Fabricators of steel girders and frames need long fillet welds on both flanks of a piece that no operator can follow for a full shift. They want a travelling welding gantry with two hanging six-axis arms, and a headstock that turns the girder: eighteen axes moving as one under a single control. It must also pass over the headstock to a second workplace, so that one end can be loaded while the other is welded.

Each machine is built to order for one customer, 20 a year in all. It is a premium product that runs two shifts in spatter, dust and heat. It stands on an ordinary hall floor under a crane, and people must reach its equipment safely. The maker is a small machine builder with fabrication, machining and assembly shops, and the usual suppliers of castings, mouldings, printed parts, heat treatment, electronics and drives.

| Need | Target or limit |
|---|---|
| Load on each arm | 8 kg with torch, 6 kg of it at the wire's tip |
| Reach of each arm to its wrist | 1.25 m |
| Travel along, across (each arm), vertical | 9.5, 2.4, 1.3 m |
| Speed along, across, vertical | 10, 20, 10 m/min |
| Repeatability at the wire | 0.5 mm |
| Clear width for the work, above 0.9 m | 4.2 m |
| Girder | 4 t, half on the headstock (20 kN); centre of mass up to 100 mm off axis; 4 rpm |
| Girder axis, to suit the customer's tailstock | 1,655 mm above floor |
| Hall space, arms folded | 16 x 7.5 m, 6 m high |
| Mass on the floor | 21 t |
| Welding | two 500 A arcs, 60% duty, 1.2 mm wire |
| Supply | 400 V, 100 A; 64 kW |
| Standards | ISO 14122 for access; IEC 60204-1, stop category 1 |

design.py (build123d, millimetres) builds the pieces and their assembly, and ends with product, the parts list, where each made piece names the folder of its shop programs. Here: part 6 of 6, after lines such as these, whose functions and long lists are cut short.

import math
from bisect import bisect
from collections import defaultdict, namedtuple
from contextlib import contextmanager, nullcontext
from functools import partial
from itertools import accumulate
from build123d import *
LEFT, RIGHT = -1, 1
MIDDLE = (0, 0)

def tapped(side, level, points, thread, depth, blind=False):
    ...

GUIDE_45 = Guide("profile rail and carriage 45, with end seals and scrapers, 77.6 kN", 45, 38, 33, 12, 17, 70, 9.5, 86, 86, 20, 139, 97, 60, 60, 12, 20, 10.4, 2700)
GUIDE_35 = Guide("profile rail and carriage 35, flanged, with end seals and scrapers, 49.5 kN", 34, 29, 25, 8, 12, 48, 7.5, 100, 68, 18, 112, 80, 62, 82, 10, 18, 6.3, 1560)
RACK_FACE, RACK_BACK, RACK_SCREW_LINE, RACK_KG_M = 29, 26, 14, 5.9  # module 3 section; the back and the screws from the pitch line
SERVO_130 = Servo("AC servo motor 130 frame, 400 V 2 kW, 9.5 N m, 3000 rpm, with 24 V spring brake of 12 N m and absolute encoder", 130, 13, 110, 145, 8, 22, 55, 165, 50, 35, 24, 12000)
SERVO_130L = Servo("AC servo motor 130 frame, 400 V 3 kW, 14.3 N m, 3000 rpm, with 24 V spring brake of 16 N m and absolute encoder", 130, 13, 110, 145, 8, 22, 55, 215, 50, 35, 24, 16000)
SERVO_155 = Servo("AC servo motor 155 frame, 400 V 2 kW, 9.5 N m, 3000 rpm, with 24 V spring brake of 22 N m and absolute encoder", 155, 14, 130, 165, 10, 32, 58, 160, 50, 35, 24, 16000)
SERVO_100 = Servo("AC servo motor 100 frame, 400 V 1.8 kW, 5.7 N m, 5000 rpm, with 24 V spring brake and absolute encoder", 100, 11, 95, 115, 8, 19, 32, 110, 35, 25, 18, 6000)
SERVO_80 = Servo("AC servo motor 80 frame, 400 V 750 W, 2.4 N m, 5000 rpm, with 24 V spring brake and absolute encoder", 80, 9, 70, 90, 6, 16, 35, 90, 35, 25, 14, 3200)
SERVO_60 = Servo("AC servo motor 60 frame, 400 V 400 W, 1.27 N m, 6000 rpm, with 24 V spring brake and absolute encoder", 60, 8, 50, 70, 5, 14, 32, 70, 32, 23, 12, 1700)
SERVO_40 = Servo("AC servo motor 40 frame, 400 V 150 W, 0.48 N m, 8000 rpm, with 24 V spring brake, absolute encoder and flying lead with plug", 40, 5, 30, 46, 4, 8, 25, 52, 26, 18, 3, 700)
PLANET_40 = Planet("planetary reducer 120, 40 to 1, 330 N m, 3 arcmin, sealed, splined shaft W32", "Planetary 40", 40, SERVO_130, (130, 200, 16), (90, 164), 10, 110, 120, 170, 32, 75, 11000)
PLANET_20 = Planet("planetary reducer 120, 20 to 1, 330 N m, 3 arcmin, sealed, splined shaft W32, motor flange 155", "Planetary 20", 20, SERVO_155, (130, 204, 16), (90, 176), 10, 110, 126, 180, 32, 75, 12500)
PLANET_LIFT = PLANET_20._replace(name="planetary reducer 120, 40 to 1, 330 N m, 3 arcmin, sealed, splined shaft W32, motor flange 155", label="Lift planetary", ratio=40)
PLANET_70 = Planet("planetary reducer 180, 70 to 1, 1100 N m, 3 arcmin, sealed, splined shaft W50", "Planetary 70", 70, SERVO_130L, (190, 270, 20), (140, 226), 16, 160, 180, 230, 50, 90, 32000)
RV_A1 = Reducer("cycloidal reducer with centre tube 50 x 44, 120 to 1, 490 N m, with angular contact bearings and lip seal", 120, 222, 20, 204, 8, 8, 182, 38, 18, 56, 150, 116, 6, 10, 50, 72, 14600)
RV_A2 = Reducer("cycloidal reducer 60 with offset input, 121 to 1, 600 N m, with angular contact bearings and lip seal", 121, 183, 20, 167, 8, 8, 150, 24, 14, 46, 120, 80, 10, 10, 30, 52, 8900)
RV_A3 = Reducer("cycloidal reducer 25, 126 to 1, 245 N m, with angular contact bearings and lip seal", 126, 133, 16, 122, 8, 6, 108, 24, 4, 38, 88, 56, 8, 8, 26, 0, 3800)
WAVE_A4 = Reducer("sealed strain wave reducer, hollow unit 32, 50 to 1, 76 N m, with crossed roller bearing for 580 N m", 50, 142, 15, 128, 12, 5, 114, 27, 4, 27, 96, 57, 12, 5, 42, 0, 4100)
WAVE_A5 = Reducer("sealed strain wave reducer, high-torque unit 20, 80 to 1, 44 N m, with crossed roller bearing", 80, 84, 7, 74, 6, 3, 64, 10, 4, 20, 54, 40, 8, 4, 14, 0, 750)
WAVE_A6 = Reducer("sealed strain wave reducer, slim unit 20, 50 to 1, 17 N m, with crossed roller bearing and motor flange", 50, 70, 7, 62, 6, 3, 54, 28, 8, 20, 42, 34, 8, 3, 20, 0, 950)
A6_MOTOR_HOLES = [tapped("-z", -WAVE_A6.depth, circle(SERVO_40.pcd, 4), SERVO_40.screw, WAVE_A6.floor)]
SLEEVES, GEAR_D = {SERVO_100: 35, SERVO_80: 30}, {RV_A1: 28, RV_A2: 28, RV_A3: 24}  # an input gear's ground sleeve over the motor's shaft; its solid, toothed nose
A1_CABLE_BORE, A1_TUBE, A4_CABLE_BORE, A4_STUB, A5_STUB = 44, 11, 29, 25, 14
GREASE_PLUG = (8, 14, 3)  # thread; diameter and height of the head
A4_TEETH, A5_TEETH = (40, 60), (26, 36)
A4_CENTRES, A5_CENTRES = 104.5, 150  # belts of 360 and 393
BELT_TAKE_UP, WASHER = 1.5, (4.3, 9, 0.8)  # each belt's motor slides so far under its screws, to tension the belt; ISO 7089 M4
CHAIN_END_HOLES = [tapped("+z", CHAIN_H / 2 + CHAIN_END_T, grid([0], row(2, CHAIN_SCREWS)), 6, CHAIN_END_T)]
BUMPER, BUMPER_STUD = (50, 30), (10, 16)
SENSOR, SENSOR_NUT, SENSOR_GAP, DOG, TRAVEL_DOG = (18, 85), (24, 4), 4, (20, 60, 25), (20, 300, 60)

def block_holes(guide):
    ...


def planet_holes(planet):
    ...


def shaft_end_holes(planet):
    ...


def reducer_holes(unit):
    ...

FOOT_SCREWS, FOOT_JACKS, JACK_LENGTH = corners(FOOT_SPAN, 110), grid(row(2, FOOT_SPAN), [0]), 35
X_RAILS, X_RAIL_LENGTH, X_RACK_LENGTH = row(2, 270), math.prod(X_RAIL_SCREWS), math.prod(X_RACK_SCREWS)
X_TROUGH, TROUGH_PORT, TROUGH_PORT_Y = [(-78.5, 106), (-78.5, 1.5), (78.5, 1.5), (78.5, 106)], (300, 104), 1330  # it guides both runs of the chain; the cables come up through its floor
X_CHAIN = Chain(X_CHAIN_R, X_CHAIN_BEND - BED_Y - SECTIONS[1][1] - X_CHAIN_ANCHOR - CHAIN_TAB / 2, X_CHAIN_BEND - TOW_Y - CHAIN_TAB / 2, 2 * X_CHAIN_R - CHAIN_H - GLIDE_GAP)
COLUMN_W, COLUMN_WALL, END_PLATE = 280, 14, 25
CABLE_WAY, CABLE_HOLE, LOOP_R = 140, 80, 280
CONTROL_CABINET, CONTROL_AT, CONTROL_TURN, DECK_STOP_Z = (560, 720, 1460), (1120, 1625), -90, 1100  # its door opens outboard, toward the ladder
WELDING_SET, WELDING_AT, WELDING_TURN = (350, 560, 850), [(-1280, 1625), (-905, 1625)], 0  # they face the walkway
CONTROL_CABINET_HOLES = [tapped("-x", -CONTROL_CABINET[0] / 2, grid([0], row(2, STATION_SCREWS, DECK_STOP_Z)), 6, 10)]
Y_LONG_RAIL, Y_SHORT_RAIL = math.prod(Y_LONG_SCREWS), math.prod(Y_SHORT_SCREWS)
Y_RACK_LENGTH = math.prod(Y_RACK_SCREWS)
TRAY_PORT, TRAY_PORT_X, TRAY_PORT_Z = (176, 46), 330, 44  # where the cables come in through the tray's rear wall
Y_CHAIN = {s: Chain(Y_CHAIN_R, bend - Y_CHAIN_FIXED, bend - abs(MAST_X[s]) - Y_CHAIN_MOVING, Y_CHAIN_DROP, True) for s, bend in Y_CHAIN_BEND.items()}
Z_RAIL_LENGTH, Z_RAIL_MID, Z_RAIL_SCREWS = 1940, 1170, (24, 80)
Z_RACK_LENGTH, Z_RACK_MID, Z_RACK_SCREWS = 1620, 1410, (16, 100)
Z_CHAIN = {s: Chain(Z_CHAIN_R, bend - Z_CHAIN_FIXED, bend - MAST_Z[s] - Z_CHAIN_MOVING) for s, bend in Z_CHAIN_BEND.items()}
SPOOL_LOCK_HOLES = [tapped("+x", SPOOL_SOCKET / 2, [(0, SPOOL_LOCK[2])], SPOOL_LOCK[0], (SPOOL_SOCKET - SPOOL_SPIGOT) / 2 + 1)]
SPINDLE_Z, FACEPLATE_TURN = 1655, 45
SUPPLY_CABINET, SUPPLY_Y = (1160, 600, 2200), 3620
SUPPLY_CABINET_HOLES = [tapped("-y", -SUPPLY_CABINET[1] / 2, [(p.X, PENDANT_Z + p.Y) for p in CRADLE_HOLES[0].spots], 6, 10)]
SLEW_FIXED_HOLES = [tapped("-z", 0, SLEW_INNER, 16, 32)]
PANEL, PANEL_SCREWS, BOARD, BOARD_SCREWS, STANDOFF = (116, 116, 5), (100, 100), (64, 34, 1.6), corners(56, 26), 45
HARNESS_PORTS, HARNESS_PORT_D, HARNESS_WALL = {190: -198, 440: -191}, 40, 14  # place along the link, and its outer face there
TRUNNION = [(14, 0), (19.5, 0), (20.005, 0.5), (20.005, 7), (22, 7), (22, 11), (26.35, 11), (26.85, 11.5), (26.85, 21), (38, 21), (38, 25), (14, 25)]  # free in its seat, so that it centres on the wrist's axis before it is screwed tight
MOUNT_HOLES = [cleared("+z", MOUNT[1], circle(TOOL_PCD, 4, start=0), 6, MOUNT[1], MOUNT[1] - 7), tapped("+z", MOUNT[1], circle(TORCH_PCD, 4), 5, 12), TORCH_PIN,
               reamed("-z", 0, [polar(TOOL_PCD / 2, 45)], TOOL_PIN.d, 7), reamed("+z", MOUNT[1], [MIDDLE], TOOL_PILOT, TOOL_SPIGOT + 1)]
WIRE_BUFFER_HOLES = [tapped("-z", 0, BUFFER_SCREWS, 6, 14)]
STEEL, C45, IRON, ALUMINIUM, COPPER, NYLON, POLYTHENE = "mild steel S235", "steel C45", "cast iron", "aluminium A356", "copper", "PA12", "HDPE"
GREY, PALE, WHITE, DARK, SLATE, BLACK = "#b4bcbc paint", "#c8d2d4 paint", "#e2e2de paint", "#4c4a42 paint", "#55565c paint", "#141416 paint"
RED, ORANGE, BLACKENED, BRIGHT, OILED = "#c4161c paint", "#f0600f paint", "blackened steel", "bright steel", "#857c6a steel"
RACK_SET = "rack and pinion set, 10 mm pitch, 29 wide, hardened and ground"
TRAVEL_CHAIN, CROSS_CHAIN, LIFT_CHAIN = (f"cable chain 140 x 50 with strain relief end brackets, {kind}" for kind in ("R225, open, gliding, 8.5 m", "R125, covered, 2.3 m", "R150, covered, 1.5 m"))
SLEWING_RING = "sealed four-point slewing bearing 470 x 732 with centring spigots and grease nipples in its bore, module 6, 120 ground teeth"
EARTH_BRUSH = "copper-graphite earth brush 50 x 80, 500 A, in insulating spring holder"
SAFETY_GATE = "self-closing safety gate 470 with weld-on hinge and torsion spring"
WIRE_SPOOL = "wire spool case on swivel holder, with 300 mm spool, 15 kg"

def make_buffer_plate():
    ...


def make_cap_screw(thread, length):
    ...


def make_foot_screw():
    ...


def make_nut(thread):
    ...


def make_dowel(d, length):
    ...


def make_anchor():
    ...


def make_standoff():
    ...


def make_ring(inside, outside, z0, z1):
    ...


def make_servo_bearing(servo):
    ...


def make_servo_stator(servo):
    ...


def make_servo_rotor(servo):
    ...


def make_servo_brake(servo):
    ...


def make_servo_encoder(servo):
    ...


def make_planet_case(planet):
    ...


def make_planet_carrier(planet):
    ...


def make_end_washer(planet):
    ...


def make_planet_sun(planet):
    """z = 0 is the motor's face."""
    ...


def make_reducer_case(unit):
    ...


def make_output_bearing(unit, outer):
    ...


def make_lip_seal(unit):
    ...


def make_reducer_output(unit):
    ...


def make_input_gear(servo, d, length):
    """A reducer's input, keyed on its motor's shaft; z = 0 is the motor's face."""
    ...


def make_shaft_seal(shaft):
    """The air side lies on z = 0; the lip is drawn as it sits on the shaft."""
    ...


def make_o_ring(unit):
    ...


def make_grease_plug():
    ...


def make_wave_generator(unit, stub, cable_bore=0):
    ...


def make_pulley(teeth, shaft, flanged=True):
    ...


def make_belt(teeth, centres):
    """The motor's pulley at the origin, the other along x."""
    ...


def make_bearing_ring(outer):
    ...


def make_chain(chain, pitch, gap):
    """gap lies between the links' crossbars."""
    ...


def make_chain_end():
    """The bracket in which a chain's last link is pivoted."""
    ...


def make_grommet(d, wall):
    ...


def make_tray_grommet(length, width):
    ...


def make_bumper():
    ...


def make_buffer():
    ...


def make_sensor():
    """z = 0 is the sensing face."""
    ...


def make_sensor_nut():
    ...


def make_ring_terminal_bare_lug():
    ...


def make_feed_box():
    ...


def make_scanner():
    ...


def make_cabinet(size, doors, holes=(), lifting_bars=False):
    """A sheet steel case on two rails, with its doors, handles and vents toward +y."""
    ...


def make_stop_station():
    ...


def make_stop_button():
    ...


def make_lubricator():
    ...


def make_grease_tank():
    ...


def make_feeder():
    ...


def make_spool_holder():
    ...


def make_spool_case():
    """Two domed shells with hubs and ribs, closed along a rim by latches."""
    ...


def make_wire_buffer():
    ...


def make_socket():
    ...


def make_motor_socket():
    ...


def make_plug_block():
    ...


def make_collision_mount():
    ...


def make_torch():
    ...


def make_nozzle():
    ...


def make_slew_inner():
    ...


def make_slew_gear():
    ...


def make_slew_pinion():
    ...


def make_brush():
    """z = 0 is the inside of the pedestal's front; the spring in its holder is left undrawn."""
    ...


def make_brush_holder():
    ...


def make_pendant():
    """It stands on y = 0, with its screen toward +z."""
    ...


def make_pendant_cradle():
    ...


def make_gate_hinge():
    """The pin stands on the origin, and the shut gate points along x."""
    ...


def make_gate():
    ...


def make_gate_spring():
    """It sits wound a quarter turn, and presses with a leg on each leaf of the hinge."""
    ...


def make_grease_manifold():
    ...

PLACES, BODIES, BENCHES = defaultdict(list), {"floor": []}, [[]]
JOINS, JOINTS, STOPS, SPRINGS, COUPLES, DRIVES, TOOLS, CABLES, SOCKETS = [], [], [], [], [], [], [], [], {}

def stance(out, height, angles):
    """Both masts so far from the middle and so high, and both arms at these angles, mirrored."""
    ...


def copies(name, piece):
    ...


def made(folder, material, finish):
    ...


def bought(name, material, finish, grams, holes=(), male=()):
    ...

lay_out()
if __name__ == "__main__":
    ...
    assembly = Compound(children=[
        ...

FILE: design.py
        *copies("Servo 130L bearing", make_servo_bearing(SERVO_130L)),  # Servo 130L bearing
        *copies("Servo 155 stator", make_servo_stator(SERVO_155)),  # Servo 155 stator
        *copies("Servo 155 rotor", make_servo_rotor(SERVO_155)),  # Servo 155 rotor
        *copies("Servo 155 brake", make_servo_brake(SERVO_155)),  # Servo 155 brake
        *copies("Servo 155 encoder", make_servo_encoder(SERVO_155)),  # Servo 155 encoder
        *copies("Servo 155 bearing", make_servo_bearing(SERVO_155)),  # Servo 155 bearing
        *copies("Servo 100 stator", make_servo_stator(SERVO_100)),  # Servo 100 stator
        *copies("Servo 100 rotor", make_servo_rotor(SERVO_100)),  # Servo 100 rotor
        *copies("Servo 100 brake", make_servo_brake(SERVO_100)),  # Servo 100 brake
        *copies("Servo 100 encoder", make_servo_encoder(SERVO_100)),  # Servo 100 encoder
        *copies("Servo 100 bearing", make_servo_bearing(SERVO_100)),  # Servo 100 bearing
        *copies("Servo 80 stator", make_servo_stator(SERVO_80)),  # Servo 80 stator
        *copies("Servo 80 rotor", make_servo_rotor(SERVO_80)),  # Servo 80 rotor
        *copies("Servo 80 brake", make_servo_brake(SERVO_80)),  # Servo 80 brake
        *copies("Servo 80 encoder", make_servo_encoder(SERVO_80)),  # Servo 80 encoder
        *copies("Servo 80 bearing", make_servo_bearing(SERVO_80)),  # Servo 80 bearing
        *copies("Servo 60 stator", make_servo_stator(SERVO_60)),  # Servo 60 stator
        *copies("Servo 60 rotor", make_servo_rotor(SERVO_60)),  # Servo 60 rotor
        *copies("Servo 60 brake", make_servo_brake(SERVO_60)),  # Servo 60 brake
        *copies("Servo 60 encoder", make_servo_encoder(SERVO_60)),  # Servo 60 encoder
        *copies("Servo 60 bearing", make_servo_bearing(SERVO_60)),  # Servo 60 bearing
        *copies("Servo 40 stator", make_servo_stator(SERVO_40)),  # Servo 40 stator
        *copies("Servo 40 rotor", make_servo_rotor(SERVO_40)),  # Servo 40 rotor
        *copies("Servo 40 brake", make_servo_brake(SERVO_40)),  # Servo 40 brake
        *copies("Servo 40 encoder", make_servo_encoder(SERVO_40)),  # Servo 40 encoder
        *copies("Servo 40 bearing", make_servo_bearing(SERVO_40)),  # Servo 40 bearing
        *copies("Planetary 20 case", make_planet_case(PLANET_20)),  # Planetary 20 case
        *copies("Planetary 20 carrier", make_planet_carrier(PLANET_20)),  # Planetary 20 carrier
        *copies("Planetary 20 sun", make_planet_sun(PLANET_20)),  # Planetary 20 sun
        *copies("Lift planetary case", make_planet_case(PLANET_LIFT)),  # Lift planetary case
        *copies("Lift planetary carrier", make_planet_carrier(PLANET_LIFT)),  # Lift planetary carrier
        *copies("Lift planetary sun", make_planet_sun(PLANET_LIFT)),  # Lift planetary sun
        *copies("Planetary 40 case", make_planet_case(PLANET_40)),  # Planetary 40 case
        *copies("Planetary 40 carrier", make_planet_carrier(PLANET_40)),  # Planetary 40 carrier
        *copies("Planetary 40 sun", make_planet_sun(PLANET_40)),  # Planetary 40 sun
        *copies("Planetary 70 case", make_planet_case(PLANET_70)),  # Planetary 70 case
        *copies("Planetary 70 carrier", make_planet_carrier(PLANET_70)),  # Planetary 70 carrier
        *copies("Planetary 70 sun", make_planet_sun(PLANET_70)),  # Planetary 70 sun
        *copies("A1 reducer case", make_reducer_case(RV_A1)),  # A1 reducer case
        *copies("A1 reducer output", make_reducer_output(RV_A1)),  # A1 reducer output
        *copies("A1 bearing outer ring", make_output_bearing(RV_A1, outer=True)),  # A1 bearing outer ring
        *copies("A1 bearing inner ring", make_output_bearing(RV_A1, outer=False)),  # A1 bearing inner ring
        *copies("A1 lip seal", make_lip_seal(RV_A1)),  # A1 lip seal
        *copies("A2 reducer case", make_reducer_case(RV_A2)),  # A2 reducer case
        *copies("A2 reducer output", make_reducer_output(RV_A2)),  # A2 reducer output
        *copies("A2 bearing outer ring", make_output_bearing(RV_A2, outer=True)),  # A2 bearing outer ring
        *copies("A2 bearing inner ring", make_output_bearing(RV_A2, outer=False)),  # A2 bearing inner ring
        *copies("A2 lip seal", make_lip_seal(RV_A2)),  # A2 lip seal
        *copies("A3 reducer case", make_reducer_case(RV_A3)),  # A3 reducer case
        *copies("A3 reducer output", make_reducer_output(RV_A3)),  # A3 reducer output
        *copies("A3 bearing outer ring", make_output_bearing(RV_A3, outer=True)),  # A3 bearing outer ring
        *copies("A3 bearing inner ring", make_output_bearing(RV_A3, outer=False)),  # A3 bearing inner ring
        *copies("A3 lip seal", make_lip_seal(RV_A3)),  # A3 lip seal
        *copies("A4 reducer case", make_reducer_case(WAVE_A4)),  # A4 reducer case
        *copies("A4 reducer output", make_reducer_output(WAVE_A4)),  # A4 reducer output
        *copies("A4 bearing outer ring", make_output_bearing(WAVE_A4, outer=True)),  # A4 bearing outer ring
        *copies("A4 bearing inner ring", make_output_bearing(WAVE_A4, outer=False)),  # A4 bearing inner ring
        *copies("A4 lip seal", make_lip_seal(WAVE_A4)),  # A4 lip seal
        *copies("A5 reducer case", make_reducer_case(WAVE_A5)),  # A5 reducer case
        *copies("A5 reducer output", make_reducer_output(WAVE_A5)),  # A5 reducer output
        *copies("A5 bearing outer ring", make_output_bearing(WAVE_A5, outer=True)),  # A5 bearing outer ring
        *copies("A5 bearing inner ring", make_output_bearing(WAVE_A5, outer=False)),  # A5 bearing inner ring
        *copies("A5 lip seal", make_lip_seal(WAVE_A5)),  # A5 lip seal
        *copies("A6 reducer case", make_reducer_case(WAVE_A6)),  # A6 reducer case
        *copies("A6 reducer output", make_reducer_output(WAVE_A6)),  # A6 reducer output
        *copies("A6 bearing outer ring", make_output_bearing(WAVE_A6, outer=True)),  # A6 bearing outer ring
        *copies("A6 bearing inner ring", make_output_bearing(WAVE_A6, outer=False)),  # A6 bearing inner ring
        *copies("A6 lip seal", make_lip_seal(WAVE_A6)),  # A6 lip seal
        *copies("A1 input gear", make_input_gear(SERVO_100, GEAR_D[RV_A1], 52)),  # A1 input gear
        *copies("A2 input gear", make_input_gear(SERVO_100, GEAR_D[RV_A2], 52)),  # A2 input gear
        *copies("A3 input gear", make_input_gear(SERVO_80, GEAR_D[RV_A3], 66)),  # A3 input gear
        *copies("A4 wave generator", make_wave_generator(WAVE_A4, A4_STUB, A4_CABLE_BORE)),  # A4 wave generator
        *copies("A5 wave generator", make_wave_generator(WAVE_A5, A5_STUB)),  # A5 wave generator
        *copies("A6 wave generator", make_input_gear(SERVO_40, WAVE_A6.bore, 38)),  # A6 wave generator
        *copies("A4 motor pulley", make_pulley(A4_TEETH[0], SERVO_60.shaft)),  # A4 motor pulley
        *copies("A4 input pulley", make_pulley(A4_TEETH[1], WAVE_A4.bore, flanged=False)),  # A4 input pulley
        *copies("A4 belt", make_belt(A4_TEETH, A4_CENTRES)),  # A4 belt
        *copies("A5 motor pulley", make_pulley(A5_TEETH[0], SERVO_40.shaft)),  # A5 motor pulley
        *copies("A5 input pulley", make_pulley(A5_TEETH[1], WAVE_A5.bore, flanged=False)),  # A5 input pulley
        *copies("A5 belt", make_belt(A5_TEETH, A5_CENTRES)),  # A5 belt
        *copies("Wrist bearing outer ring", make_bearing_ring(outer=True)),  # Wrist bearing outer ring
        *copies("Wrist bearing inner ring", make_bearing_ring(outer=False)),  # Wrist bearing inner ring
        *copies("Shaft seal 30", make_shaft_seal(30)),  # Shaft seal 30
        *copies("Shaft seal 35", make_shaft_seal(35)),  # Shaft seal 35
        *copies("Shaft seal 50", make_shaft_seal(50)),  # Shaft seal 50
        *copies("A1 O-ring", make_o_ring(RV_A1)),  # A1 O-ring
        *copies("A2 O-ring", make_o_ring(RV_A2)),  # A2 O-ring
        *copies("A3 O-ring", make_o_ring(RV_A3)),  # A3 O-ring
        *copies("Grease plug", make_grease_plug()),  # Grease plug
        *copies("Travel chain", make_chain(X_CHAIN, 100, 50)),  # Travel chain
        *copies("Cross chain left", make_chain(Y_CHAIN[LEFT], 56, 8)),  # Cross chain left
        *copies("Lift chain left", make_chain(Z_CHAIN[LEFT], 56, 8)),  # Lift chain left
        *copies("Cross chain right", make_chain(Y_CHAIN[RIGHT], 56, 8)),  # Cross chain right
        *copies("Lift chain right", make_chain(Z_CHAIN[RIGHT], 56, 8)),  # Lift chain right
        *copies("Travel chain end", make_chain_end()),  # Travel chain end
        *copies("Cross chain end", make_chain_end()),  # Cross chain end
        *copies("Lift chain end", make_chain_end()),  # Lift chain end
        *copies("Frame grommet", make_grommet(CABLE_HOLE, COLUMN_WALL)),  # Frame grommet
        *copies("Arm grommet", make_grommet(HARNESS_PORT_D, HARNESS_WALL)),  # Arm grommet
        *copies("Trunnion grommet", make_grommet(2 * TRUNNION[0][0], TRUNNION[-1][1])),  # Trunnion grommet
        *copies("Bumper", make_bumper()),  # Bumper
        *copies("Buffer", make_buffer()),  # Buffer
        *copies("Buffer plate", make_buffer_plate()),  # Buffer plate
        *copies("Limit sensor", make_sensor()),  # Limit sensor
        *copies("Distance switch", make_sensor()),  # Distance switch
        *copies("Approach scanner", make_scanner()),  # Approach scanner
        *copies("Stop station", make_stop_station()),  # Stop station
        *copies("Stop button", make_stop_button()),  # Stop button
        *copies("Gate hinge", make_gate_hinge()),  # Gate hinge
        *copies("Gate", make_gate()),  # Gate
        *copies("Gate spring", make_gate_spring()),  # Gate spring
        *copies("Teach pendant", make_pendant()),  # Teach pendant
        *copies("Pendant cradle", make_pendant_cradle()),  # Pendant cradle
        *copies("Lubricator", make_lubricator()),  # Lubricator
        *copies("Grease tank", make_grease_tank()),  # Grease tank
        *copies("Grease manifold", make_grease_manifold()),  # Grease manifold
        *copies("Control cabinet", make_cabinet(CONTROL_CABINET, 1, CONTROL_CABINET_HOLES, lifting_bars=True)),  # Control cabinet
        *copies("Welding set", make_cabinet(WELDING_SET, 1)),  # Welding set
        *copies("Supply cabinet", make_cabinet(SUPPLY_CABINET, 2, SUPPLY_CABINET_HOLES)),  # Supply cabinet
        *copies("Wire feeder", make_feeder()),  # Wire feeder
        *copies("Spool case", make_spool_case()),  # Spool case
        *copies("Spool holder", make_spool_holder()),  # Spool holder
        *copies("Wire buffer", make_wire_buffer()),  # Wire buffer
        *copies("Collision mount", make_collision_mount()),  # Collision mount
        *copies("Torch", make_torch()),  # Torch
        *copies("Gas nozzle", make_nozzle()),  # Gas nozzle
        *copies("Arm socket", make_socket()),  # Arm socket
        *copies("Motor socket", make_motor_socket()),  # Motor socket
        *copies("Plug block", make_plug_block()),  # Plug block
        *copies("Standoff", make_standoff()),  # Standoff
        *copies("Slewing ring race", make_slew_inner()),  # Slewing ring race
        *copies("Slewing ring gear", make_slew_gear()),  # Slewing ring gear
        *copies("Slewing pinion", make_slew_pinion()),  # Slewing pinion
        *copies("Earth brush", make_brush()),  # Earth brush
        *copies("Brush holder", make_brush_holder()),  # Brush holder
        *copies("Anchor", make_anchor()),  # Anchor
        *copies("Foot screw", make_foot_screw()),  # Foot screw
        *copies("Pinion washer", make_end_washer(PLANET_40)),  # Pinion washer
        *copies("Slewing pinion washer", make_end_washer(PLANET_70)),  # Slewing pinion washer
        *copies("Sensor nut", make_sensor_nut()),  # Sensor nut
        *copies("Tray grommet", make_tray_grommet(*TRAY_PORT)),  # Tray grommet
        *copies("Trough grommet", make_tray_grommet(*TROUGH_PORT)),  # Trough grommet
        *copies("Earth lug", make_ring_terminal_bare_lug()),  # Earth lug
        *copies("Floor feed box", make_feed_box()),  # Floor feed box
        *copies("Washer", make_ring(*WASHER[:2], 0, WASHER[2])),  # Washer
        *copies("Nut M12", make_nut(12)),  # Nut M12
        *copies("Nut M16", make_nut(16)),  # Nut M16
        *copies("Dowel 4x12", make_dowel(4, 12)),  # Dowel 4x12
        *copies("Dowel 6x12", make_dowel(6, 12)),  # Dowel 6x12
        *copies("Dowel 6x20", make_dowel(6, 20)),  # Dowel 6x20
        *copies("Dowel 8x20", make_dowel(8, 20)),  # Dowel 8x20
        *copies("Dowel 8x40", make_dowel(8, 40)),  # Dowel 8x40
        *copies("Dowel 10x30", make_dowel(10, 30)),  # Dowel 10x30
        *copies("Dowel 12x40", make_dowel(12, 40)),  # Dowel 12x40
        *copies("Screw M3x6", make_cap_screw(3, 6)),  # Screw M3x6
        *copies("Screw M3x8", make_cap_screw(3, 8)),  # Screw M3x8
        *copies("Screw M3x12", make_cap_screw(3, 12)),  # Screw M3x12
        *copies("Screw M3x14", make_cap_screw(3, 14)),  # Screw M3x14
        *copies("Screw M4x10", make_cap_screw(4, 10)),  # Screw M4x10
        *copies("Screw M4x12", make_cap_screw(4, 12)),  # Screw M4x12
        *copies("Screw M4x16", make_cap_screw(4, 16)),  # Screw M4x16
        *copies("Screw M5x10", make_cap_screw(5, 10)),  # Screw M5x10
        *copies("Screw M5x16", make_cap_screw(5, 16)),  # Screw M5x16
        *copies("Screw M5x25", make_cap_screw(5, 25)),  # Screw M5x25
        *copies("Screw M6x10", make_cap_screw(6, 10)),  # Screw M6x10
        *copies("Screw M6x12", make_cap_screw(6, 12)),  # Screw M6x12
        *copies("Screw M6x16", make_cap_screw(6, 16)),  # Screw M6x16
        *copies("Screw M6x20", make_cap_screw(6, 20)),  # Screw M6x20
        *copies("Screw M6x25", make_cap_screw(6, 25)),  # Screw M6x25
        *copies("Screw M8x12", make_cap_screw(8, 12)),  # Screw M8x12
        *copies("Screw M8x14", make_cap_screw(8, 14)),  # Screw M8x14
        *copies("Screw M8x16", make_cap_screw(8, 16)),  # Screw M8x16
        *copies("Screw M8x20", make_cap_screw(8, 20)),  # Screw M8x20
        *copies("Screw M8x25", make_cap_screw(8, 25)),  # Screw M8x25
        *copies("Screw M8x30", make_cap_screw(8, 30)),  # Screw M8x30
        *copies("Screw M8x35", make_cap_screw(8, 35)),  # Screw M8x35
        *copies("Screw M8x45", make_cap_screw(8, 45)),  # Screw M8x45
        *copies("Screw M10x20", make_cap_screw(10, 20)),  # Screw M10x20
        *copies("Screw M10x25", make_cap_screw(10, 25)),  # Screw M10x25
        *copies("Screw M10x30", make_cap_screw(10, 30)),  # Screw M10x30
        *copies("Screw M10x35", make_cap_screw(10, 35)),  # Screw M10x35
        *copies("Screw M10x100", make_cap_screw(10, 100)),  # Screw M10x100
        *copies("Screw M10x110", make_cap_screw(10, 110)),  # Screw M10x110
        *copies("Screw M12x25", make_cap_screw(12, 25)),  # Screw M12x25
        *copies("Screw M12x30", make_cap_screw(12, 30)),  # Screw M12x30
        *copies("Screw M12x40", make_cap_screw(12, 40)),  # Screw M12x40
        *copies("Screw M12x45", make_cap_screw(12, 45)),  # Screw M12x45
        *copies("Screw M12x50", make_cap_screw(12, 50)),  # Screw M12x50
        *copies("Screw M12x70", make_cap_screw(12, 70)),  # Screw M12x70
        *copies("Screw M16x45", make_cap_screw(16, 45)),  # Screw M16x45
        *copies("Screw M16x60", make_cap_screw(16, 60)),  # Screw M16x60
        *copies("Screw M16x70", make_cap_screw(16, 70)),  # Screw M16x70
        *copies("Screw M20x35", make_cap_screw(20, 35)),  # Screw M20x35
        *copies("Screw M20x45", make_cap_screw(20, 45)),  # Screw M20x45
        *copies("Screw M20x50", make_cap_screw(20, 50)),  # Screw M20x50
    ])

    product = {
        "name": "Double gantry welding robot",
        "yearly": 20,
        "pieces": {
            "Floor pad": made("floor_pad", STEEL, GREY),
            "Bed foot": made("bed_foot", STEEL, GREY),
            "Splice lug": made("splice_lug", STEEL, GREY),
            "Apron bracket": made("apron_bracket", STEEL, GREY),
            "Bed tube long": made("bed_tube_long", STEEL, GREY),
            "Bed tube short": made("bed_tube_short", STEEL, GREY),
            "Rail seat long": made("rail_seat_long", STEEL, GREY),
            "Rail seat short": made("rail_seat_short", STEEL, GREY),
            "Rack seat long": made("rack_seat_long", STEEL, GREY),
            "Rack seat short": made("rack_seat_short", STEEL, GREY),
            "Bed cap": made("bed_cap", STEEL, GREY),
            "End stop": made("end_stop", STEEL, GREY),
            "Tray sleeper": made("tray_sleeper", STEEL, GREY),
            "Trip dog": made("trip_dog", STEEL, GREY),
            "Travel dog": made("travel_dog", STEEL, GREY),
            "Bed apron long": made("bed_apron_long", STEEL, PALE),
            "Bed apron short": made("bed_apron_short", STEEL, PALE),
            "Drip strip long": made("drip_strip_long", STEEL, DARK),
            "Drip strip short": made("drip_strip_short", STEEL, DARK),
            "Cable tray long": made("cable_tray_long", STEEL, GREY),
            "Cable tray short": made("cable_tray_short", STEEL, GREY),
            "Anchor tray": made("anchor_tray", STEEL, GREY),
            "Glide trough": made("glide_trough", STEEL, GREY),
            "Chain trough long": made("chain_trough_long", STEEL, GREY),
            "Chain trough short": made("chain_trough_short", STEEL, GREY),
            "Glide bar": made("glide_bar", POLYTHENE, "black plastic"),
            "Saddle": made("saddle", STEEL, GREY),
            "Drive hood half": made("drive_hood_half", STEEL, PALE),
            "Front column": made("front_column", STEEL, RED),
            "Towing column": made("towing_column", STEEL, RED),
            "Rear column": made("rear_column", STEEL, RED),
            "Ladder column": made("ladder_column", STEEL, RED),
            "Front foot plate": made("front_foot_plate", STEEL, RED),
            "Front head plate": made("front_head_plate", STEEL, RED),
            "Rear foot plate": made("rear_foot_plate", STEEL, RED),
            "Rear head plate": made("rear_head_plate", STEEL, RED),
            "Strut tube": made("strut_tube", STEEL, GREY),
            "Strut flange": made("strut_flange", STEEL, GREY),
            "Outrigger tube": made("outrigger_tube", STEEL, GREY),
            "Outrigger flange": made("outrigger_flange", STEEL, GREY),
            "Buffer flange": made("buffer_flange", STEEL, GREY),
            "Tow arm": made("tow_arm", STEEL, PALE),
            "Tow flange": made("tow_flange", STEEL, PALE),
            "Tow bracket": made("tow_bracket", STEEL, PALE),
            "Deck beam": made("deck_beam", STEEL, GREY),
            "Deck joist": made("deck_joist", STEEL, GREY),
            "Side tie": made("side_tie", STEEL, GREY),
            "Deck pad": made("deck_pad", STEEL, GREY),
            "Deck plate": made("deck_plate", STEEL, DARK),
            "Handrail": made("handrail", STEEL, GREY),
            "Long handrail": made("long_handrail", STEEL, GREY),
            "End rail": made("end_rail", STEEL, GREY),
            "Corner rail": made("corner_rail", STEEL, GREY),
            "Front rail": made("front_rail", STEEL, GREY),
            "Rail post": made("rail_post", STEEL, GREY),
            "Rail foot": made("rail_foot", STEEL, GREY),
            "Knee rail long": made("knee_rail_long", STEEL, GREY),
            "Knee rail end": made("knee_rail_end", STEEL, GREY),
            "Knee rail short": made("knee_rail_short", STEEL, GREY),
            "Knee rail corner": made("knee_rail_corner", STEEL, GREY),
            "Toe board long": made("toe_board_long", STEEL, DARK),
            "Toe board end": made("toe_board_end", STEEL, DARK),
            "Toe board short": made("toe_board_short", STEEL, DARK),
            "Toe board corner": made("toe_board_corner", STEEL, DARK),
            "Deck end plate": made("deck_end_plate", STEEL, GREY),
            "Ladder stile": made("ladder_stile", STEEL, GREY),
            "Ladder rung": made("ladder_rung", STEEL, GREY),
            "Ladder bracket": made("ladder_bracket", STEEL, GREY),
            "Ladder stay": made("ladder_stay", STEEL, GREY),
            "Ladder hoop": made("ladder_hoop", STEEL, GREY),
            "Back guard": made("back_guard", STEEL, GREY),
            "Guard bar": made("guard_bar", STEEL, GREY),
            "Cable duct": made("cable_duct", STEEL, GREY),
            "Duct lid": made("duct_lid", STEEL, GREY),
            "Beam front web": made("beam_front_web", STEEL, GREY),
            "Beam rear web": made("beam_rear_web", STEEL, GREY),
            "Beam top flange": made("beam_top_flange", STEEL, GREY),
            "Beam bottom flange": made("beam_bottom_flange", STEEL, GREY),
            "Beam diaphragm": made("beam_diaphragm", STEEL, GREY),
            "Beam end plate": made("beam_end_plate", STEEL, GREY),
            "Beam pad": made("beam_pad", STEEL, GREY),
            "Cross rail seat": made("cross_rail_seat", STEEL, GREY),
            "Cross rack seat": made("cross_rack_seat", STEEL, GREY),
            "Drip ledge": made("drip_ledge", STEEL, GREY),
            "Stop block": made("stop_block", STEEL, PALE),
            "Cross tray left": made("cross_tray_left", STEEL, GREY),
            "Cross tray right": made("cross_tray_right", STEEL, GREY),
            "Carriage plate left": made("carriage_plate_left", STEEL, GREY),
            "Carriage plate right": made("carriage_plate_right", STEEL, GREY),
            "Lift riser": made("lift_riser", STEEL, GREY),
            "Lift drive plate left": made("lift_drive_plate_left", STEEL, BLACK),
            "Lift drive plate right": made("lift_drive_plate_right", STEEL, BLACK),
            "Chain post left": made("chain_post_left", STEEL, GREY),
            "Chain post right": made("chain_post_right", STEEL, GREY),
            "Lubricator plate": made("lubricator_plate", STEEL, GREY),
            "Mast left": made("mast_left", STEEL, GREY),
            "Mast right": made("mast_right", STEEL, GREY),
            "Mast seat left": made("mast_seat_left", STEEL, GREY),
            "Mast seat right": made("mast_seat_right", STEEL, GREY),
            "Mast flange": made("mast_flange", STEEL, GREY),
            "Mast cap": made("mast_cap", STEEL, DARK),
            "Sensor plate": made("sensor_plate", STEEL, GREY),
            "Spacing plate": made("spacing_plate", STEEL, GREY),
            "Chain arm": made("chain_arm", STEEL, GREY),
            "Chain plate": made("chain_plate", STEEL, GREY),
            "Feeder plate": made("feeder_plate", STEEL, BLACK),
            "Floor plate": made("floor_plate", STEEL, SLATE),
            "Pedestal base": made("pedestal_base", STEEL, WHITE),
            "Pedestal front": made("pedestal_front", STEEL, WHITE),
            "Pedestal side": made("pedestal_side", STEEL, WHITE),
            "Pedestal shelf": made("pedestal_shelf", STEEL, WHITE),
            "Pedestal crest": made("pedestal_crest", STEEL, WHITE),
            "Pedestal roof": made("pedestal_roof", STEEL, WHITE),
            "Gear guard half": made("gear_guard_half", STEEL, WHITE),
            "Guard lug": made("guard_lug", STEEL, WHITE),
            "Mesh block": made("mesh_block", STEEL, WHITE),
            "Pedestal door": made("pedestal_door", STEEL, WHITE),
            "Faceplate": made("faceplate", STEEL, OILED),
            "Slip ring": made("slip_ring", COPPER, "copper"),
            "Arm base": made("arm_base", IRON, BLACK),
            "Turret": made("turret", IRON, ORANGE),
            "Upper arm": made("upper_arm", ALUMINIUM, ORANGE),
            "Elbow": made("elbow", ALUMINIUM, ORANGE),
            "Forearm": made("forearm", ALUMINIUM, ORANGE),
            "Wrist": made("wrist", ALUMINIUM, ORANGE),
            "Shoulder cap": made("shoulder_cap", NYLON, BLACK),
            "Elbow cap": made("elbow_cap", NYLON, ORANGE),
            "Belt cap": made("belt_cap", NYLON, ORANGE),
            "Pulley cap": made("pulley_cap", NYLON, ORANGE),
            "Wrist cap": made("wrist_cap", NYLON, ORANGE),
            "Belt cover": made("belt_cover", NYLON, ORANGE),
            "Lead cover": made("lead_cover", NYLON, ORANGE),
            "Forearm adapter": made("forearm_adapter", C45, BLACKENED),
            "Wrist trunnion": made("wrist_trunnion", C45, BLACKENED),
            "Tool flange": made("tool_flange", C45, BLACKENED),
            "Cable sleeve": made("cable_sleeve", C45, BLACKENED),
            "Shoulder ring": made("shoulder_ring", C45, BLACKENED),
            "Elbow ring": made("elbow_ring", C45, BLACKENED),
            "Motor plate": made("motor_plate", STEEL, BLACKENED),
            "Socket panel": made("socket_panel", STEEL, BLACK),
            "Buffer arm": made("buffer_arm", STEEL, BLACK),
            "Brake board": made("brake_board", "FR4", "green"),
            "Travel rail": bought(GUIDE_45.name, "bearing steel", BRIGHT, GUIDE_45.kg_m * X_RAIL_LENGTH),
            "Travel rack": bought(RACK_SET, C45, BRIGHT, RACK_KG_M * X_RACK_LENGTH),
            "Cross rail": bought(GUIDE_35.name, "bearing steel", BRIGHT, GUIDE_35.kg_m * Y_LONG_RAIL),
            "Cross rail short": bought(GUIDE_35.name, "bearing steel", BRIGHT, GUIDE_35.kg_m * Y_SHORT_RAIL),
            "Cross rack": bought(RACK_SET, C45, BRIGHT, RACK_KG_M * Y_RACK_LENGTH),
            "Lift rail": bought(GUIDE_35.name, "bearing steel", BRIGHT, GUIDE_35.kg_m * Z_RAIL_LENGTH),
            "Lift rack": bought(RACK_SET, C45, BRIGHT, RACK_KG_M * Z_RACK_LENGTH),
            "Guide block 45": bought(GUIDE_45.name, "bearing steel", BRIGHT, GUIDE_45.grams, [block_holes(GUIDE_45)]),
            "Guide block 35": bought(GUIDE_35.name, "bearing steel", BRIGHT, GUIDE_35.grams, [block_holes(GUIDE_35)]),
            "Pinion": bought(RACK_SET, "alloy steel", BRIGHT, 520),
            "Servo 130 stator": bought(SERVO_130.name, "steel", BLACK, 0.58 * SERVO_130.grams),
            "Servo 130 rotor": bought(SERVO_130.name, "steel", BRIGHT, 0.24 * SERVO_130.grams),
            "Servo 130 brake": bought(SERVO_130.name, "steel", BLACK, 0.14 * SERVO_130.grams),
            "Servo 130 encoder": bought(SERVO_130.name, "aluminium", BLACK, 0.04 * SERVO_130.grams),
            "Servo 130 bearing": bought(SERVO_130.name, "bearing steel", BRIGHT, 75),
            "Servo 130L stator": bought(SERVO_130L.name, "steel", BLACK, 0.58 * SERVO_130L.grams),
            "Servo 130L rotor": bought(SERVO_130L.name, "steel", BRIGHT, 0.24 * SERVO_130L.grams),
            "Servo 130L brake": bought(SERVO_130L.name, "steel", BLACK, 0.14 * SERVO_130L.grams),
            "Servo 130L encoder": bought(SERVO_130L.name, "aluminium", BLACK, 0.04 * SERVO_130L.grams),
            "Servo 130L bearing": bought(SERVO_130L.name, "bearing steel", BRIGHT, 75),
            "Servo 155 stator": bought(SERVO_155.name, "steel", BLACK, 0.58 * SERVO_155.grams),

            "Servo 155 rotor": bought(SERVO_155.name, "steel", BRIGHT, 0.24 * SERVO_155.grams),
            "Servo 155 brake": bought(SERVO_155.name, "steel", BLACK, 0.14 * SERVO_155.grams),
            "Servo 155 encoder": bought(SERVO_155.name, "aluminium", BLACK, 0.04 * SERVO_155.grams),
            "Servo 155 bearing": bought(SERVO_155.name, "bearing steel", BRIGHT, 160),
            "Servo 100 stator": bought(SERVO_100.name, "steel", BLACK, 0.58 * SERVO_100.grams),
            "Servo 100 rotor": bought(SERVO_100.name, "steel", BRIGHT, 0.24 * SERVO_100.grams),
            "Servo 100 brake": bought(SERVO_100.name, "steel", BLACK, 0.14 * SERVO_100.grams),
            "Servo 100 encoder": bought(SERVO_100.name, "aluminium", BLACK, 0.04 * SERVO_100.grams),
            "Servo 100 bearing": bought(SERVO_100.name, "bearing steel", BRIGHT, 46),
            "Servo 80 stator": bought(SERVO_80.name, "steel", BLACK, 0.58 * SERVO_80.grams),
            "Servo 80 rotor": bought(SERVO_80.name, "steel", BRIGHT, 0.24 * SERVO_80.grams),
            "Servo 80 brake": bought(SERVO_80.name, "steel", BLACK, 0.14 * SERVO_80.grams),
            "Servo 80 encoder": bought(SERVO_80.name, "aluminium", BLACK, 0.04 * SERVO_80.grams),
            "Servo 80 bearing": bought(SERVO_80.name, "bearing steel", BRIGHT, 26),
            "Servo 60 stator": bought(SERVO_60.name, "steel", BLACK, 0.58 * SERVO_60.grams),
            "Servo 60 rotor": bought(SERVO_60.name, "steel", BRIGHT, 0.24 * SERVO_60.grams),
            "Servo 60 brake": bought(SERVO_60.name, "steel", BLACK, 0.14 * SERVO_60.grams),
            "Servo 60 encoder": bought(SERVO_60.name, "aluminium", BLACK, 0.04 * SERVO_60.grams),
            "Servo 60 bearing": bought(SERVO_60.name, "bearing steel", BRIGHT, 17),
            "Servo 40 stator": bought(SERVO_40.name, "steel", BLACK, 0.58 * SERVO_40.grams),
            "Servo 40 rotor": bought(SERVO_40.name, "steel", BRIGHT, 0.24 * SERVO_40.grams),
            "Servo 40 brake": bought(SERVO_40.name, "steel", BLACK, 0.14 * SERVO_40.grams),
            "Servo 40 encoder": bought(SERVO_40.name, "aluminium", BLACK, 0.04 * SERVO_40.grams),
            "Servo 40 bearing": bought(SERVO_40.name, "bearing steel", BRIGHT, 3),
            "Planetary 20 case": bought(PLANET_20.name, "alloy steel", DARK, 0.65 * PLANET_20.grams, planet_holes(PLANET_20)),
            "Planetary 20 carrier": bought(PLANET_20.name, "alloy steel", BRIGHT, 0.3 * PLANET_20.grams, shaft_end_holes(PLANET_20)),
            "Planetary 20 sun": bought(PLANET_20.name, "alloy steel", BRIGHT, 650),
            "Lift planetary case": bought(PLANET_LIFT.name, "alloy steel", DARK, 0.65 * PLANET_LIFT.grams, planet_holes(PLANET_LIFT)),
            "Lift planetary carrier": bought(PLANET_LIFT.name, "alloy steel", BRIGHT, 0.3 * PLANET_LIFT.grams, shaft_end_holes(PLANET_LIFT)),
            "Lift planetary sun": bought(PLANET_LIFT.name, "alloy steel", BRIGHT, 650),
            "Planetary 40 case": bought(PLANET_40.name, "alloy steel", DARK, 0.65 * PLANET_40.grams, planet_holes(PLANET_40)),
            "Planetary 40 carrier": bought(PLANET_40.name, "alloy steel", BRIGHT, 0.3 * PLANET_40.grams, shaft_end_holes(PLANET_40)),
            "Planetary 40 sun": bought(PLANET_40.name, "alloy steel", BRIGHT, 650),
            "Planetary 70 case": bought(PLANET_70.name, "alloy steel", DARK, 0.65 * PLANET_70.grams, planet_holes(PLANET_70)),
            "Planetary 70 carrier": bought(PLANET_70.name, "alloy steel", BRIGHT, 0.3 * PLANET_70.grams, shaft_end_holes(PLANET_70)),
            "Planetary 70 sun": bought(PLANET_70.name, "alloy steel", BRIGHT, 650),
            "A1 reducer case": bought(RV_A1.name, "alloy steel", BLACKENED, 0.52 * RV_A1.grams),
            "A1 reducer output": bought(RV_A1.name, "alloy steel", BRIGHT, 0.35 * RV_A1.grams, reducer_holes(RV_A1)),
            "A1 bearing outer ring": bought(RV_A1.name, "bearing steel", BRIGHT, 315),
            "A1 bearing inner ring": bought(RV_A1.name, "bearing steel", BRIGHT, 365),
            "A1 lip seal": bought(RV_A1.name, "rubber FKM", "black rubber", 8),
            "A2 reducer case": bought(RV_A2.name, "alloy steel", BLACKENED, 0.52 * RV_A2.grams),
            "A2 reducer output": bought(RV_A2.name, "alloy steel", BRIGHT, 0.35 * RV_A2.grams, reducer_holes(RV_A2)),
            "A2 bearing outer ring": bought(RV_A2.name, "bearing steel", BRIGHT, 255),
            "A2 bearing inner ring": bought(RV_A2.name, "bearing steel", BRIGHT, 290),
            "A2 lip seal": bought(RV_A2.name, "rubber FKM", "black rubber", 6),
            "A3 reducer case": bought(RV_A3.name, "alloy steel", BLACKENED, 0.52 * RV_A3.grams),
            "A3 reducer output": bought(RV_A3.name, "alloy steel", BRIGHT, 0.35 * RV_A3.grams, reducer_holes(RV_A3)),
            "A3 bearing outer ring": bought(RV_A3.name, "bearing steel", BRIGHT, 150),
            "A3 bearing inner ring": bought(RV_A3.name, "bearing steel", BRIGHT, 165),
            "A3 lip seal": bought(RV_A3.name, "rubber FKM", "black rubber", 4),
            "A4 reducer case": bought(WAVE_A4.name, "alloy steel", BLACKENED, 0.52 * WAVE_A4.grams),
            "A4 reducer output": bought(WAVE_A4.name, "alloy steel", BRIGHT, 0.35 * WAVE_A4.grams, reducer_holes(WAVE_A4)),
            "A4 bearing outer ring": bought(WAVE_A4.name, "bearing steel", BRIGHT, 150),
            "A4 bearing inner ring": bought(WAVE_A4.name, "bearing steel", BRIGHT, 165),
            "A4 lip seal": bought(WAVE_A4.name, "rubber FKM", "black rubber", 4),
            "A5 reducer case": bought(WAVE_A5.name, "alloy steel", BLACKENED, 0.52 * WAVE_A5.grams),
            "A5 reducer output": bought(WAVE_A5.name, "alloy steel", BRIGHT, 0.35 * WAVE_A5.grams, reducer_holes(WAVE_A5)),
            "A5 bearing outer ring": bought(WAVE_A5.name, "bearing steel", BRIGHT, 35),
            "A5 bearing inner ring": bought(WAVE_A5.name, "bearing steel", BRIGHT, 35),
            "A5 lip seal": bought(WAVE_A5.name, "rubber FKM", "black rubber", 3),
            "A6 reducer case": bought(WAVE_A6.name, "alloy steel", BLACKENED, 0.52 * WAVE_A6.grams, A6_MOTOR_HOLES),
            "A6 reducer output": bought(WAVE_A6.name, "alloy steel", BRIGHT, 0.35 * WAVE_A6.grams, reducer_holes(WAVE_A6)),
            "A6 bearing outer ring": bought(WAVE_A6.name, "bearing steel", BRIGHT, 35),
            "A6 bearing inner ring": bought(WAVE_A6.name, "bearing steel", BRIGHT, 35),
            "A6 lip seal": bought(WAVE_A6.name, "rubber FKM", "black rubber", 3),
            "A1 input gear": bought(RV_A1.name, "alloy steel", BRIGHT, 240),
            "A2 input gear": bought(RV_A2.name, "alloy steel", BRIGHT, 240),
            "A3 input gear": bought(RV_A3.name, "alloy steel", BRIGHT, 220),
            "A4 wave generator": bought(WAVE_A4.name, "alloy steel", BRIGHT, 300),
            "A5 wave generator": bought(WAVE_A5.name, "alloy steel", BRIGHT, 60),
            "A6 wave generator": bought(WAVE_A6.name, "alloy steel", BRIGHT, 80),
            "A4 motor pulley": bought("timing pulley HTD 3M, 40 teeth, keyed bore 14", "aluminium", "aluminium", 35),
            "A4 input pulley": bought("timing pulley HTD 3M, 60 teeth, without flanges, keyed bore 42", "aluminium", "aluminium", 42),
            "A4 belt": bought("timing belt HTD 360-3M-9", "rubber", "black rubber", 10),
            "A5 motor pulley": bought("timing pulley HTD 3M, 26 teeth, keyed bore 8", "aluminium", "aluminium", 22),
            "A5 input pulley": bought("timing pulley HTD 3M, 36 teeth, without flanges, keyed bore 14", "aluminium", "aluminium", 18),
            "A5 belt": bought("timing belt HTD 393-3M-9", "rubber", "black rubber", 10),
            "Wrist bearing outer ring": bought("thin section ball bearing 61808-2RS C3, 40 x 52 x 7", "bearing steel", BRIGHT, 17),
            "Wrist bearing inner ring": bought("thin section ball bearing 61808-2RS C3, 40 x 52 x 7", "bearing steel", BRIGHT, 17),
            "Shaft seal 30": bought("rotary shaft seal 30 x 47 x 7, type A, fkm", "rubber FKM", "black rubber", 15),
            "Shaft seal 35": bought("rotary shaft seal 35 x 52 x 7, type A, fkm", "rubber FKM", "black rubber", 18),
            "Shaft seal 50": bought("rotary shaft seal 50 x 72 x 8, type A, fkm", "rubber FKM", "black rubber", 33),
            "A1 O-ring": {"bought": "ORING 179x2"},
            "A2 O-ring": {"bought": "ORING 147x2"},
            "A3 O-ring": {"bought": "ORING 105x2"},
            "Grease plug": bought("screw plug M8 with captive seal", "steel", "zinc steel", 6, male=[(GREASE_PLUG[0], -GREASE_PLUG[0])]),
            "Travel chain": bought(TRAVEL_CHAIN, "PA6", "black plastic", 18700),
            "Cross chain left": bought(CROSS_CHAIN, "PA6", "black plastic", 5500),
            "Lift chain left": bought(LIFT_CHAIN, "PA6", "black plastic", 3900),
            "Cross chain right": bought(CROSS_CHAIN, "PA6", "black plastic", 5500),
            "Lift chain right": bought(LIFT_CHAIN, "PA6", "black plastic", 3900),
            "Travel chain end": bought(TRAVEL_CHAIN, "steel", BLACK, 600, CHAIN_END_HOLES),
            "Cross chain end": bought(CROSS_CHAIN, "steel", BLACK, 600, CHAIN_END_HOLES),
            "Lift chain end": bought(LIFT_CHAIN, "steel", BLACK, 600, CHAIN_END_HOLES),
            "Frame grommet": bought("push-in cable grommet 80", "rubber", "black rubber", 9),
            "Arm grommet": bought("push-in cable grommet 40", "rubber", "black rubber", 4),
            "Trunnion grommet": bought("push-in cable grommet 28", "rubber", "black rubber", 4),
            "Bumper": bought("rubber stop buffer 50 x 30, stud M10", "rubber", "black rubber", 110, male=[(BUMPER_STUD[0], -BUMPER_STUD[1])]),
            "Buffer": bought("polyurethane crane buffer 140 x 140 on steel plate", "polyurethane", "#d8142c plastic", 1200),
            "Buffer plate": bought("polyurethane crane buffer 140 x 140 on steel plate", "steel", BLACK, 2600),
            "Limit sensor": bought("inductive limit sensor M18 x 1, 24 V, 8 mm", "brass", "nickel", 110, male=[(SENSOR[0], SENSOR[1] - 12)]),
            "Distance switch": bought("ultrasonic distance switch M18 x 1, 24 V, 30 to 400 mm", "brass", "nickel", 110, male=[(SENSOR[0], SENSOR[1] - 12)]),
            "Approach scanner": bought("optical anti-collision sensor, 24 V", "aluminium", BLACK, 1100),
            "Stop station": bought("emergency stop station, two channels, 24 V", "PC", "yellow plastic", 220),
            "Stop button": bought("emergency stop station, two channels, 24 V", "PC", "red plastic", 30),
            "Gate hinge": bought(SAFETY_GATE, "steel", GREY, 1400),
            "Gate": bought(SAFETY_GATE, "steel", GREY, 6100),
            "Gate spring": bought(SAFETY_GATE, "spring steel", BRIGHT, 90),
            "Teach pendant": bought("teach pendant with three-position enabling switch and stop button, 24 V", "ABS", "#2a2c30 plastic", 1100),
            "Pendant cradle": bought("wall cradle for a teach pendant", "ABS", "black plastic", 650),
            "Lubricator": bought("automatic lubricator 24 V, 1 l", "aluminium", BLACK, 1700),
            "Grease tank": bought("automatic lubricator 24 V, 1 l", "PC", "#d9dde0 plastic", 1000),
            "Grease manifold": bought("grease manifold with three nipples DIN 71412", "steel", "zinc steel", 150),
            "Control cabinet": bought("robot control cabinet, 400 V 25 kVA, with servo amplifiers, breakers, fused 24 V 40 A supply, timed safety relay, an output for each brake, air cooler and gland plate", "steel", "#2b2f3a paint", 240000, CONTROL_CABINET_HOLES),
            "Welding set": bought("MIG welding inverter 400 V 500 A with water cooler", "steel", "#23262b paint", 75000),
            "Supply cabinet": bought("supply cabinet 400 V 100 A with main switch, fuses, earth bar, 24 V 5 A supply, timed safety relay, two contactors, headstock amplifier and gland plate", "steel", WHITE, 260000, SUPPLY_CABINET_HOLES),
            "Wire feeder": bought("four-roll wire feeder 42 V for 1.2 mm wire, with gas solenoid", "aluminium", BLACK, 7000),
            "Spool case": bought(WIRE_SPOOL, "ABS", "#17181a plastic", 17300),
            "Spool holder": bought(WIRE_SPOOL, "steel", BLACK, 700, SPOOL_LOCK_HOLES),
            "Wire buffer": bought("welding wire buffer", "ABS", "#cf1434 plastic", 600, WIRE_BUFFER_HOLES),
            "Collision mount": bought("torch collision mount with 24 V switch", "aluminium", "aluminium", 650, MOUNT_HOLES),
            "Torch": bought("liquid-cooled robot MIG torch 550 A, 22 degree neck", "brass", BLACK, 1100),
            "Gas nozzle": bought("liquid-cooled robot MIG torch 550 A, 22 degree neck", "copper", "nickel", 120),
            "Arm socket": bought("keyed flange socket M23 with plug, 19 signal contacts", "brass", "nickel", 120),
            "Motor socket": bought("heavy-duty connector 10 B, bulkhead housing with hood, 26 contacts and earth, 630 V 16 A", "aluminium", DARK, 380),
            "Plug block": bought("coupler block for two keyed hybrid motor plugs, 630 V 5 A", "PBT-GF30", "black plastic", 25),
            "Standoff": bought("hexagon standoff M3 x 45, male and female", "brass", "brass", 10, [tapped("+z", STANDOFF, [MIDDLE], 3, 8)], [(3, -PANEL[2])]),
            "Slewing ring race": bought(SLEWING_RING, "bearing steel", BLACKENED, 46000, SLEW_FIXED_HOLES),
            "Slewing ring gear": bought(SLEWING_RING, "bearing steel", BLACKENED, 62000),
            "Slewing pinion": bought("hardened and ground spur pinion module 6, 18 teeth, splined bore N50", "alloy steel", BRIGHT, 2800),
            "Earth brush": bought(EARTH_BRUSH, "copper", "copper", 2800),
            "Brush holder": bought(EARTH_BRUSH, "phenolic laminate", "#5a3a22 plastic", 330),
            "Anchor": bought("bonded floor anchor M20 with nut and filling washer", "steel", "zinc steel", 300),
            "Foot screw": bought("hexagon flange screw DIN 6921 M20 x 35", "steel", "zinc steel", 190, male=[(20, -JACK_LENGTH)]),
            "Pinion washer": bought("shaft end washer 11 x 44 x 3", "steel", BLACKENED, 34),
            "Slewing pinion washer": bought("shaft end washer 11 x 62 x 3", "steel", BLACKENED, 69),
            "Sensor nut": bought("sensor lock nut M18 x 1", "brass", "nickel", 8, [tapped("+z", SENSOR_NUT[1], [MIDDLE], SENSOR[0], SENSOR_NUT[1])]),
            "Tray grommet": bought("grommet strip for 3 mm sheet, cut to length", "rubber", "black rubber", 10),
            "Trough grommet": bought("grommet strip for 3 mm sheet, cut to length", "rubber", "black rubber", 18),
            "Earth lug": bought("bare ring terminal 25 mm2, M8", "copper, tinned", "tin", 7),
            "Floor feed box": bought("hall feed box 400 V 100 A with isolator and two shielding gas regulators", "steel", GREY, 9000),
            "Washer": {"bought": "ISO7089 M4", "finish": BLACKENED},
            "Nut M12": {"bought": "ISO4032 M12", "finish": BLACKENED},
            "Nut M16": {"bought": "ISO4032 M16", "finish": BLACKENED},
            "Dowel 4x12": {"bought": "ISO2338 4x12"},
            "Dowel 6x12": {"bought": "ISO2338 6x12"},
            "Dowel 6x20": {"bought": "ISO2338 6x20"},
            "Dowel 8x20": {"bought": "ISO2338 8x20"},
            "Dowel 8x40": {"bought": "ISO2338 8x40"},
            "Dowel 10x30": {"bought": "ISO2338 10x30"},
            "Dowel 12x40": {"bought": "ISO2338 12x40"},
            "Screw M3x6": {"bought": "ISO4762 M3x6", "finish": BLACKENED},
            "Screw M3x8": {"bought": "ISO4762 M3x8", "finish": BLACKENED},
            "Screw M3x12": {"bought": "ISO4762 M3x12", "finish": BLACKENED},
            "Screw M3x14": {"bought": "ISO4762 M3x14", "finish": BLACKENED},
            "Screw M4x10": {"bought": "ISO4762 M4x10", "finish": BLACKENED},
            "Screw M4x12": {"bought": "ISO4762 M4x12", "finish": BLACKENED},
            "Screw M4x16": {"bought": "ISO4762 M4x16", "finish": BLACKENED},
            "Screw M5x10": {"bought": "ISO4762 M5x10", "finish": BLACKENED},
            "Screw M5x16": {"bought": "ISO4762 M5x16", "finish": BLACKENED},
            "Screw M5x25": {"bought": "ISO4762 M5x25", "finish": BLACKENED},
            "Screw M6x10": {"bought": "ISO4762 M6x10", "finish": BLACKENED},
            "Screw M6x12": {"bought": "ISO4762 M6x12", "finish": BLACKENED},
            "Screw M6x16": {"bought": "ISO4762 M6x16", "finish": BLACKENED},
            "Screw M6x20": {"bought": "ISO4762 M6x20", "finish": BLACKENED},
            "Screw M6x25": {"bought": "ISO4762 M6x25", "finish": BLACKENED},
            "Screw M8x12": {"bought": "ISO4762 M8x12", "finish": BLACKENED},
            "Screw M8x14": {"bought": "ISO4762 M8x14", "finish": BLACKENED},
            "Screw M8x16": {"bought": "ISO4762 M8x16", "finish": BLACKENED},
            "Screw M8x20": {"bought": "ISO4762 M8x20", "finish": BLACKENED},
            "Screw M8x25": {"bought": "ISO4762 M8x25", "finish": BLACKENED},
            "Screw M8x30": {"bought": "ISO4762 M8x30", "finish": BLACKENED},
            "Screw M8x35": {"bought": "ISO4762 M8x35", "finish": BLACKENED},
            "Screw M8x45": {"bought": "ISO4762 M8x45", "finish": BLACKENED},
            "Screw M10x20": {"bought": "ISO4762 M10x20", "finish": BLACKENED},
            "Screw M10x25": {"bought": "ISO4762 M10x25", "finish": BLACKENED},
            "Screw M10x30": {"bought": "ISO4762 M10x30", "finish": BLACKENED},
            "Screw M10x35": {"bought": "ISO4762 M10x35", "finish": BLACKENED},
            "Screw M10x100": {"bought": "ISO4762 M10x100", "finish": BLACKENED},
            "Screw M10x110": {"bought": "ISO4762 M10x110", "finish": BLACKENED},
            "Screw M12x25": {"bought": "ISO4762 M12x25", "finish": BLACKENED},
            "Screw M12x30": {"bought": "ISO4762 M12x30", "finish": BLACKENED},
            "Screw M12x40": {"bought": "ISO4762 M12x40", "finish": BLACKENED},
            "Screw M12x45": {"bought": "ISO4762 M12x45", "finish": BLACKENED},
            "Screw M12x50": {"bought": "ISO4762 M12x50", "finish": BLACKENED},
            "Screw M12x70": {"bought": "ISO4762 M12x70", "finish": BLACKENED},
            "Screw M16x45": {"bought": "ISO4762 M16x45", "finish": BLACKENED},
            "Screw M16x60": {"bought": "ISO4762 M16x60", "finish": BLACKENED},
            "Screw M16x70": {"bought": "ISO4762 M16x70", "finish": BLACKENED},
            "Screw M20x35": {"bought": "ISO4762 M20x35", "finish": BLACKENED},
            "Screw M20x45": {"bought": "ISO4762 M20x45", "finish": BLACKENED},
            "Screw M20x50": {"bought": "ISO4762 M20x50", "finish": BLACKENED},
        },
        "bodies": BODIES,
        # Screws are class 12.9, with medium thread locker. Beds, columns, beam, masts and pedestal are stress-relieved after welding, and then milled;
        # rails, racks and guide blocks are pushed against their milled shoulders as they are tightened
        "joins": JOINS,
        "joints": JOINTS,  # the controller keeps the arms clear of each other, of the columns and of the headstock
        "stops": STOPS,
        "springs": SPRINGS,
        "couples": COUPLES,
        "drives": DRIVES,
        "tools": TOOLS,  # each arm is rated 8 kg: 2 kg of torch and mount as drawn, and 6 kg more, taken at the wire's tip
        # Supply rails
        #   400 V three-phase, 100 A: d32 (5 x 25 mm2) from the hall's feed box, under the left bed, to the main switch and fuses in the supply cabinet;
        #     d28 (4 x 25 mm2, with the stop loop and the bus) through the travel chain and the towing column to the control cabinet;
        #     from there d20 (4 x 10 mm2, 40 A breaker) to each welding set
        #   560 V DC link, 45 A: rectifier in the control cabinet, behind two contactors
        #   24 V, 40 A: power supply in the control cabinet, for the gantry's brakes, sensors, lubricators and safety relay; 4 A fuse in each branch
        #   24 V, 5 A: power supply in the supply cabinet, for the headstock's brake, contactors and safety relay, and for the pendant
        #   42 V, 5 A: each welding set, for its wire feeder and gas solenoid (d12)
        #   Arc, 14 to 39 V, 500 A at 60% duty, at which the mains carry 93 A: plus by two d16 (70 mm2 each) to the feeder and by the cooled hose
        #     pack (d24, d22) to the torch; minus from the faceplate through the slip ring, a brush and one d20 (120 mm2) back to each set
        #   Earth: d9 (25 mm2) from the cabinets' earth bars to lugs on the floor plate, both beds and the deck; carriages and arms by their cables' earth cores
        # Gas, 20 l/min: d10 from a regulator in the feed box to each set, and on to its feeder beside two d10 for coolant. Wire, 1.2 mm: d8 conduit
        #   from the spool to the feeder, then in the hose pack.
        # Motors: one hybrid cable each, with power, brake (24 V) and encoder (serial), to a keyed plug; each has its own amplifier
        #   X left, X right: 2 kW, 20 A peak, brake 1 A; control cabinet; d14 through duct and column
        #   Y and Z, left and right: 2 kW, 20 A peak, brake 1 A; control cabinet; d12 through the cross chain
        #   Arms: control cabinet; through cross and lift chain, two d16 (18 phases, earth, 8 brake cores) to the motor socket and d10 (six
        #     encoder pairs) to the M23 socket; from there through the hollow A1, the upper arm and the hollow A4
        #     A1, A2: 1.8 kW, 14 A peak; A3: 750 W, 7 A; d11 (4 x 1.5 mm2 and two pairs)
        #     A4: 400 W, 4 A; A5, A6: 150 W, 2 A; d9 (4 x 0.5 mm2 and two pairs); A5 and A6 go on from the plug block by their own d6 leads
        #     Brakes, 0.3 to 0.8 A: the brake board (d3) gives each the common 24 V and a return that is switched singly, so that one axis can be
        #     freed alone; a diode and a 33 V Zener diode quench each coil, which lets its brake close in about 20 ms
        #   P: 3 kW, 28 A peak, brake 1 A; amplifier behind two contactors in the supply cabinet; d16
        # Inputs of the control cabinet, 24 V: limit sensors of both sides of X, of Y and of Z, and the carriages' distance switches (d5); four
        #   approach scanners (d6); collision switches (d4, then in the hose pack and by way of the welding set); the pendant (d8, then the bus).
        #   Outputs: arc, wire and gas commands to each set (d8); lubricators (d5). The X guides and racks are greased by hand
        # Stops: buttons on both rear columns, the deck, both sides of the pedestal (d6) and the pendant, in one two-channel loop to both safety
        #   relays. Category 1 of IEC 60204-1: the arcs end, the amplifiers brake every axis and hold it until its brake has closed, and after
        #   0.5 s the relays take the torque off, cut the brakes' 24 V and drop all four contactors
        "cables": CABLES,
        "order": BENCHES[0],
        "show": [
            {"move": {"X": -300, "P": -FACEPLATE_TURN, **stance(1550, 3020, (60, -85, 105, 0, -35, 0))}, "seconds": 1.4},
            {"move": {"X": 900, **stance(1580, 2945, (90, -72, 106, 15, -57, -20))}, "seconds": 0.9},
            {"move": {"X": -900}, "seconds": 1.4, "steady": True},
            {"move": {"P": 90 - FACEPLATE_TURN, **stance(1600, 3040, (90, -85, 120, 0, -50, 0))}, "seconds": 0.8},
            {"move": stance(1580, 2945, (90, -72, 106, -15, -57, 20)), "seconds": 0.5},
            {"move": {"X": 700}, "seconds": 1.3, "steady": True},
        ],
        "stands": False,
        "mounted": [name for name in BODIES["floor"] if name.startswith("Floor ")],  # each pad is grouted and held by four M16 anchors, which go with the floor and are left off
        "carries": [{"on": ["Faceplate-1"], "newtons": 20000}],  # the headstock's half of a girder of 4 t
        "spec": {"grams": 18_500_000, "volts": 400, "watts": 64000},
    }
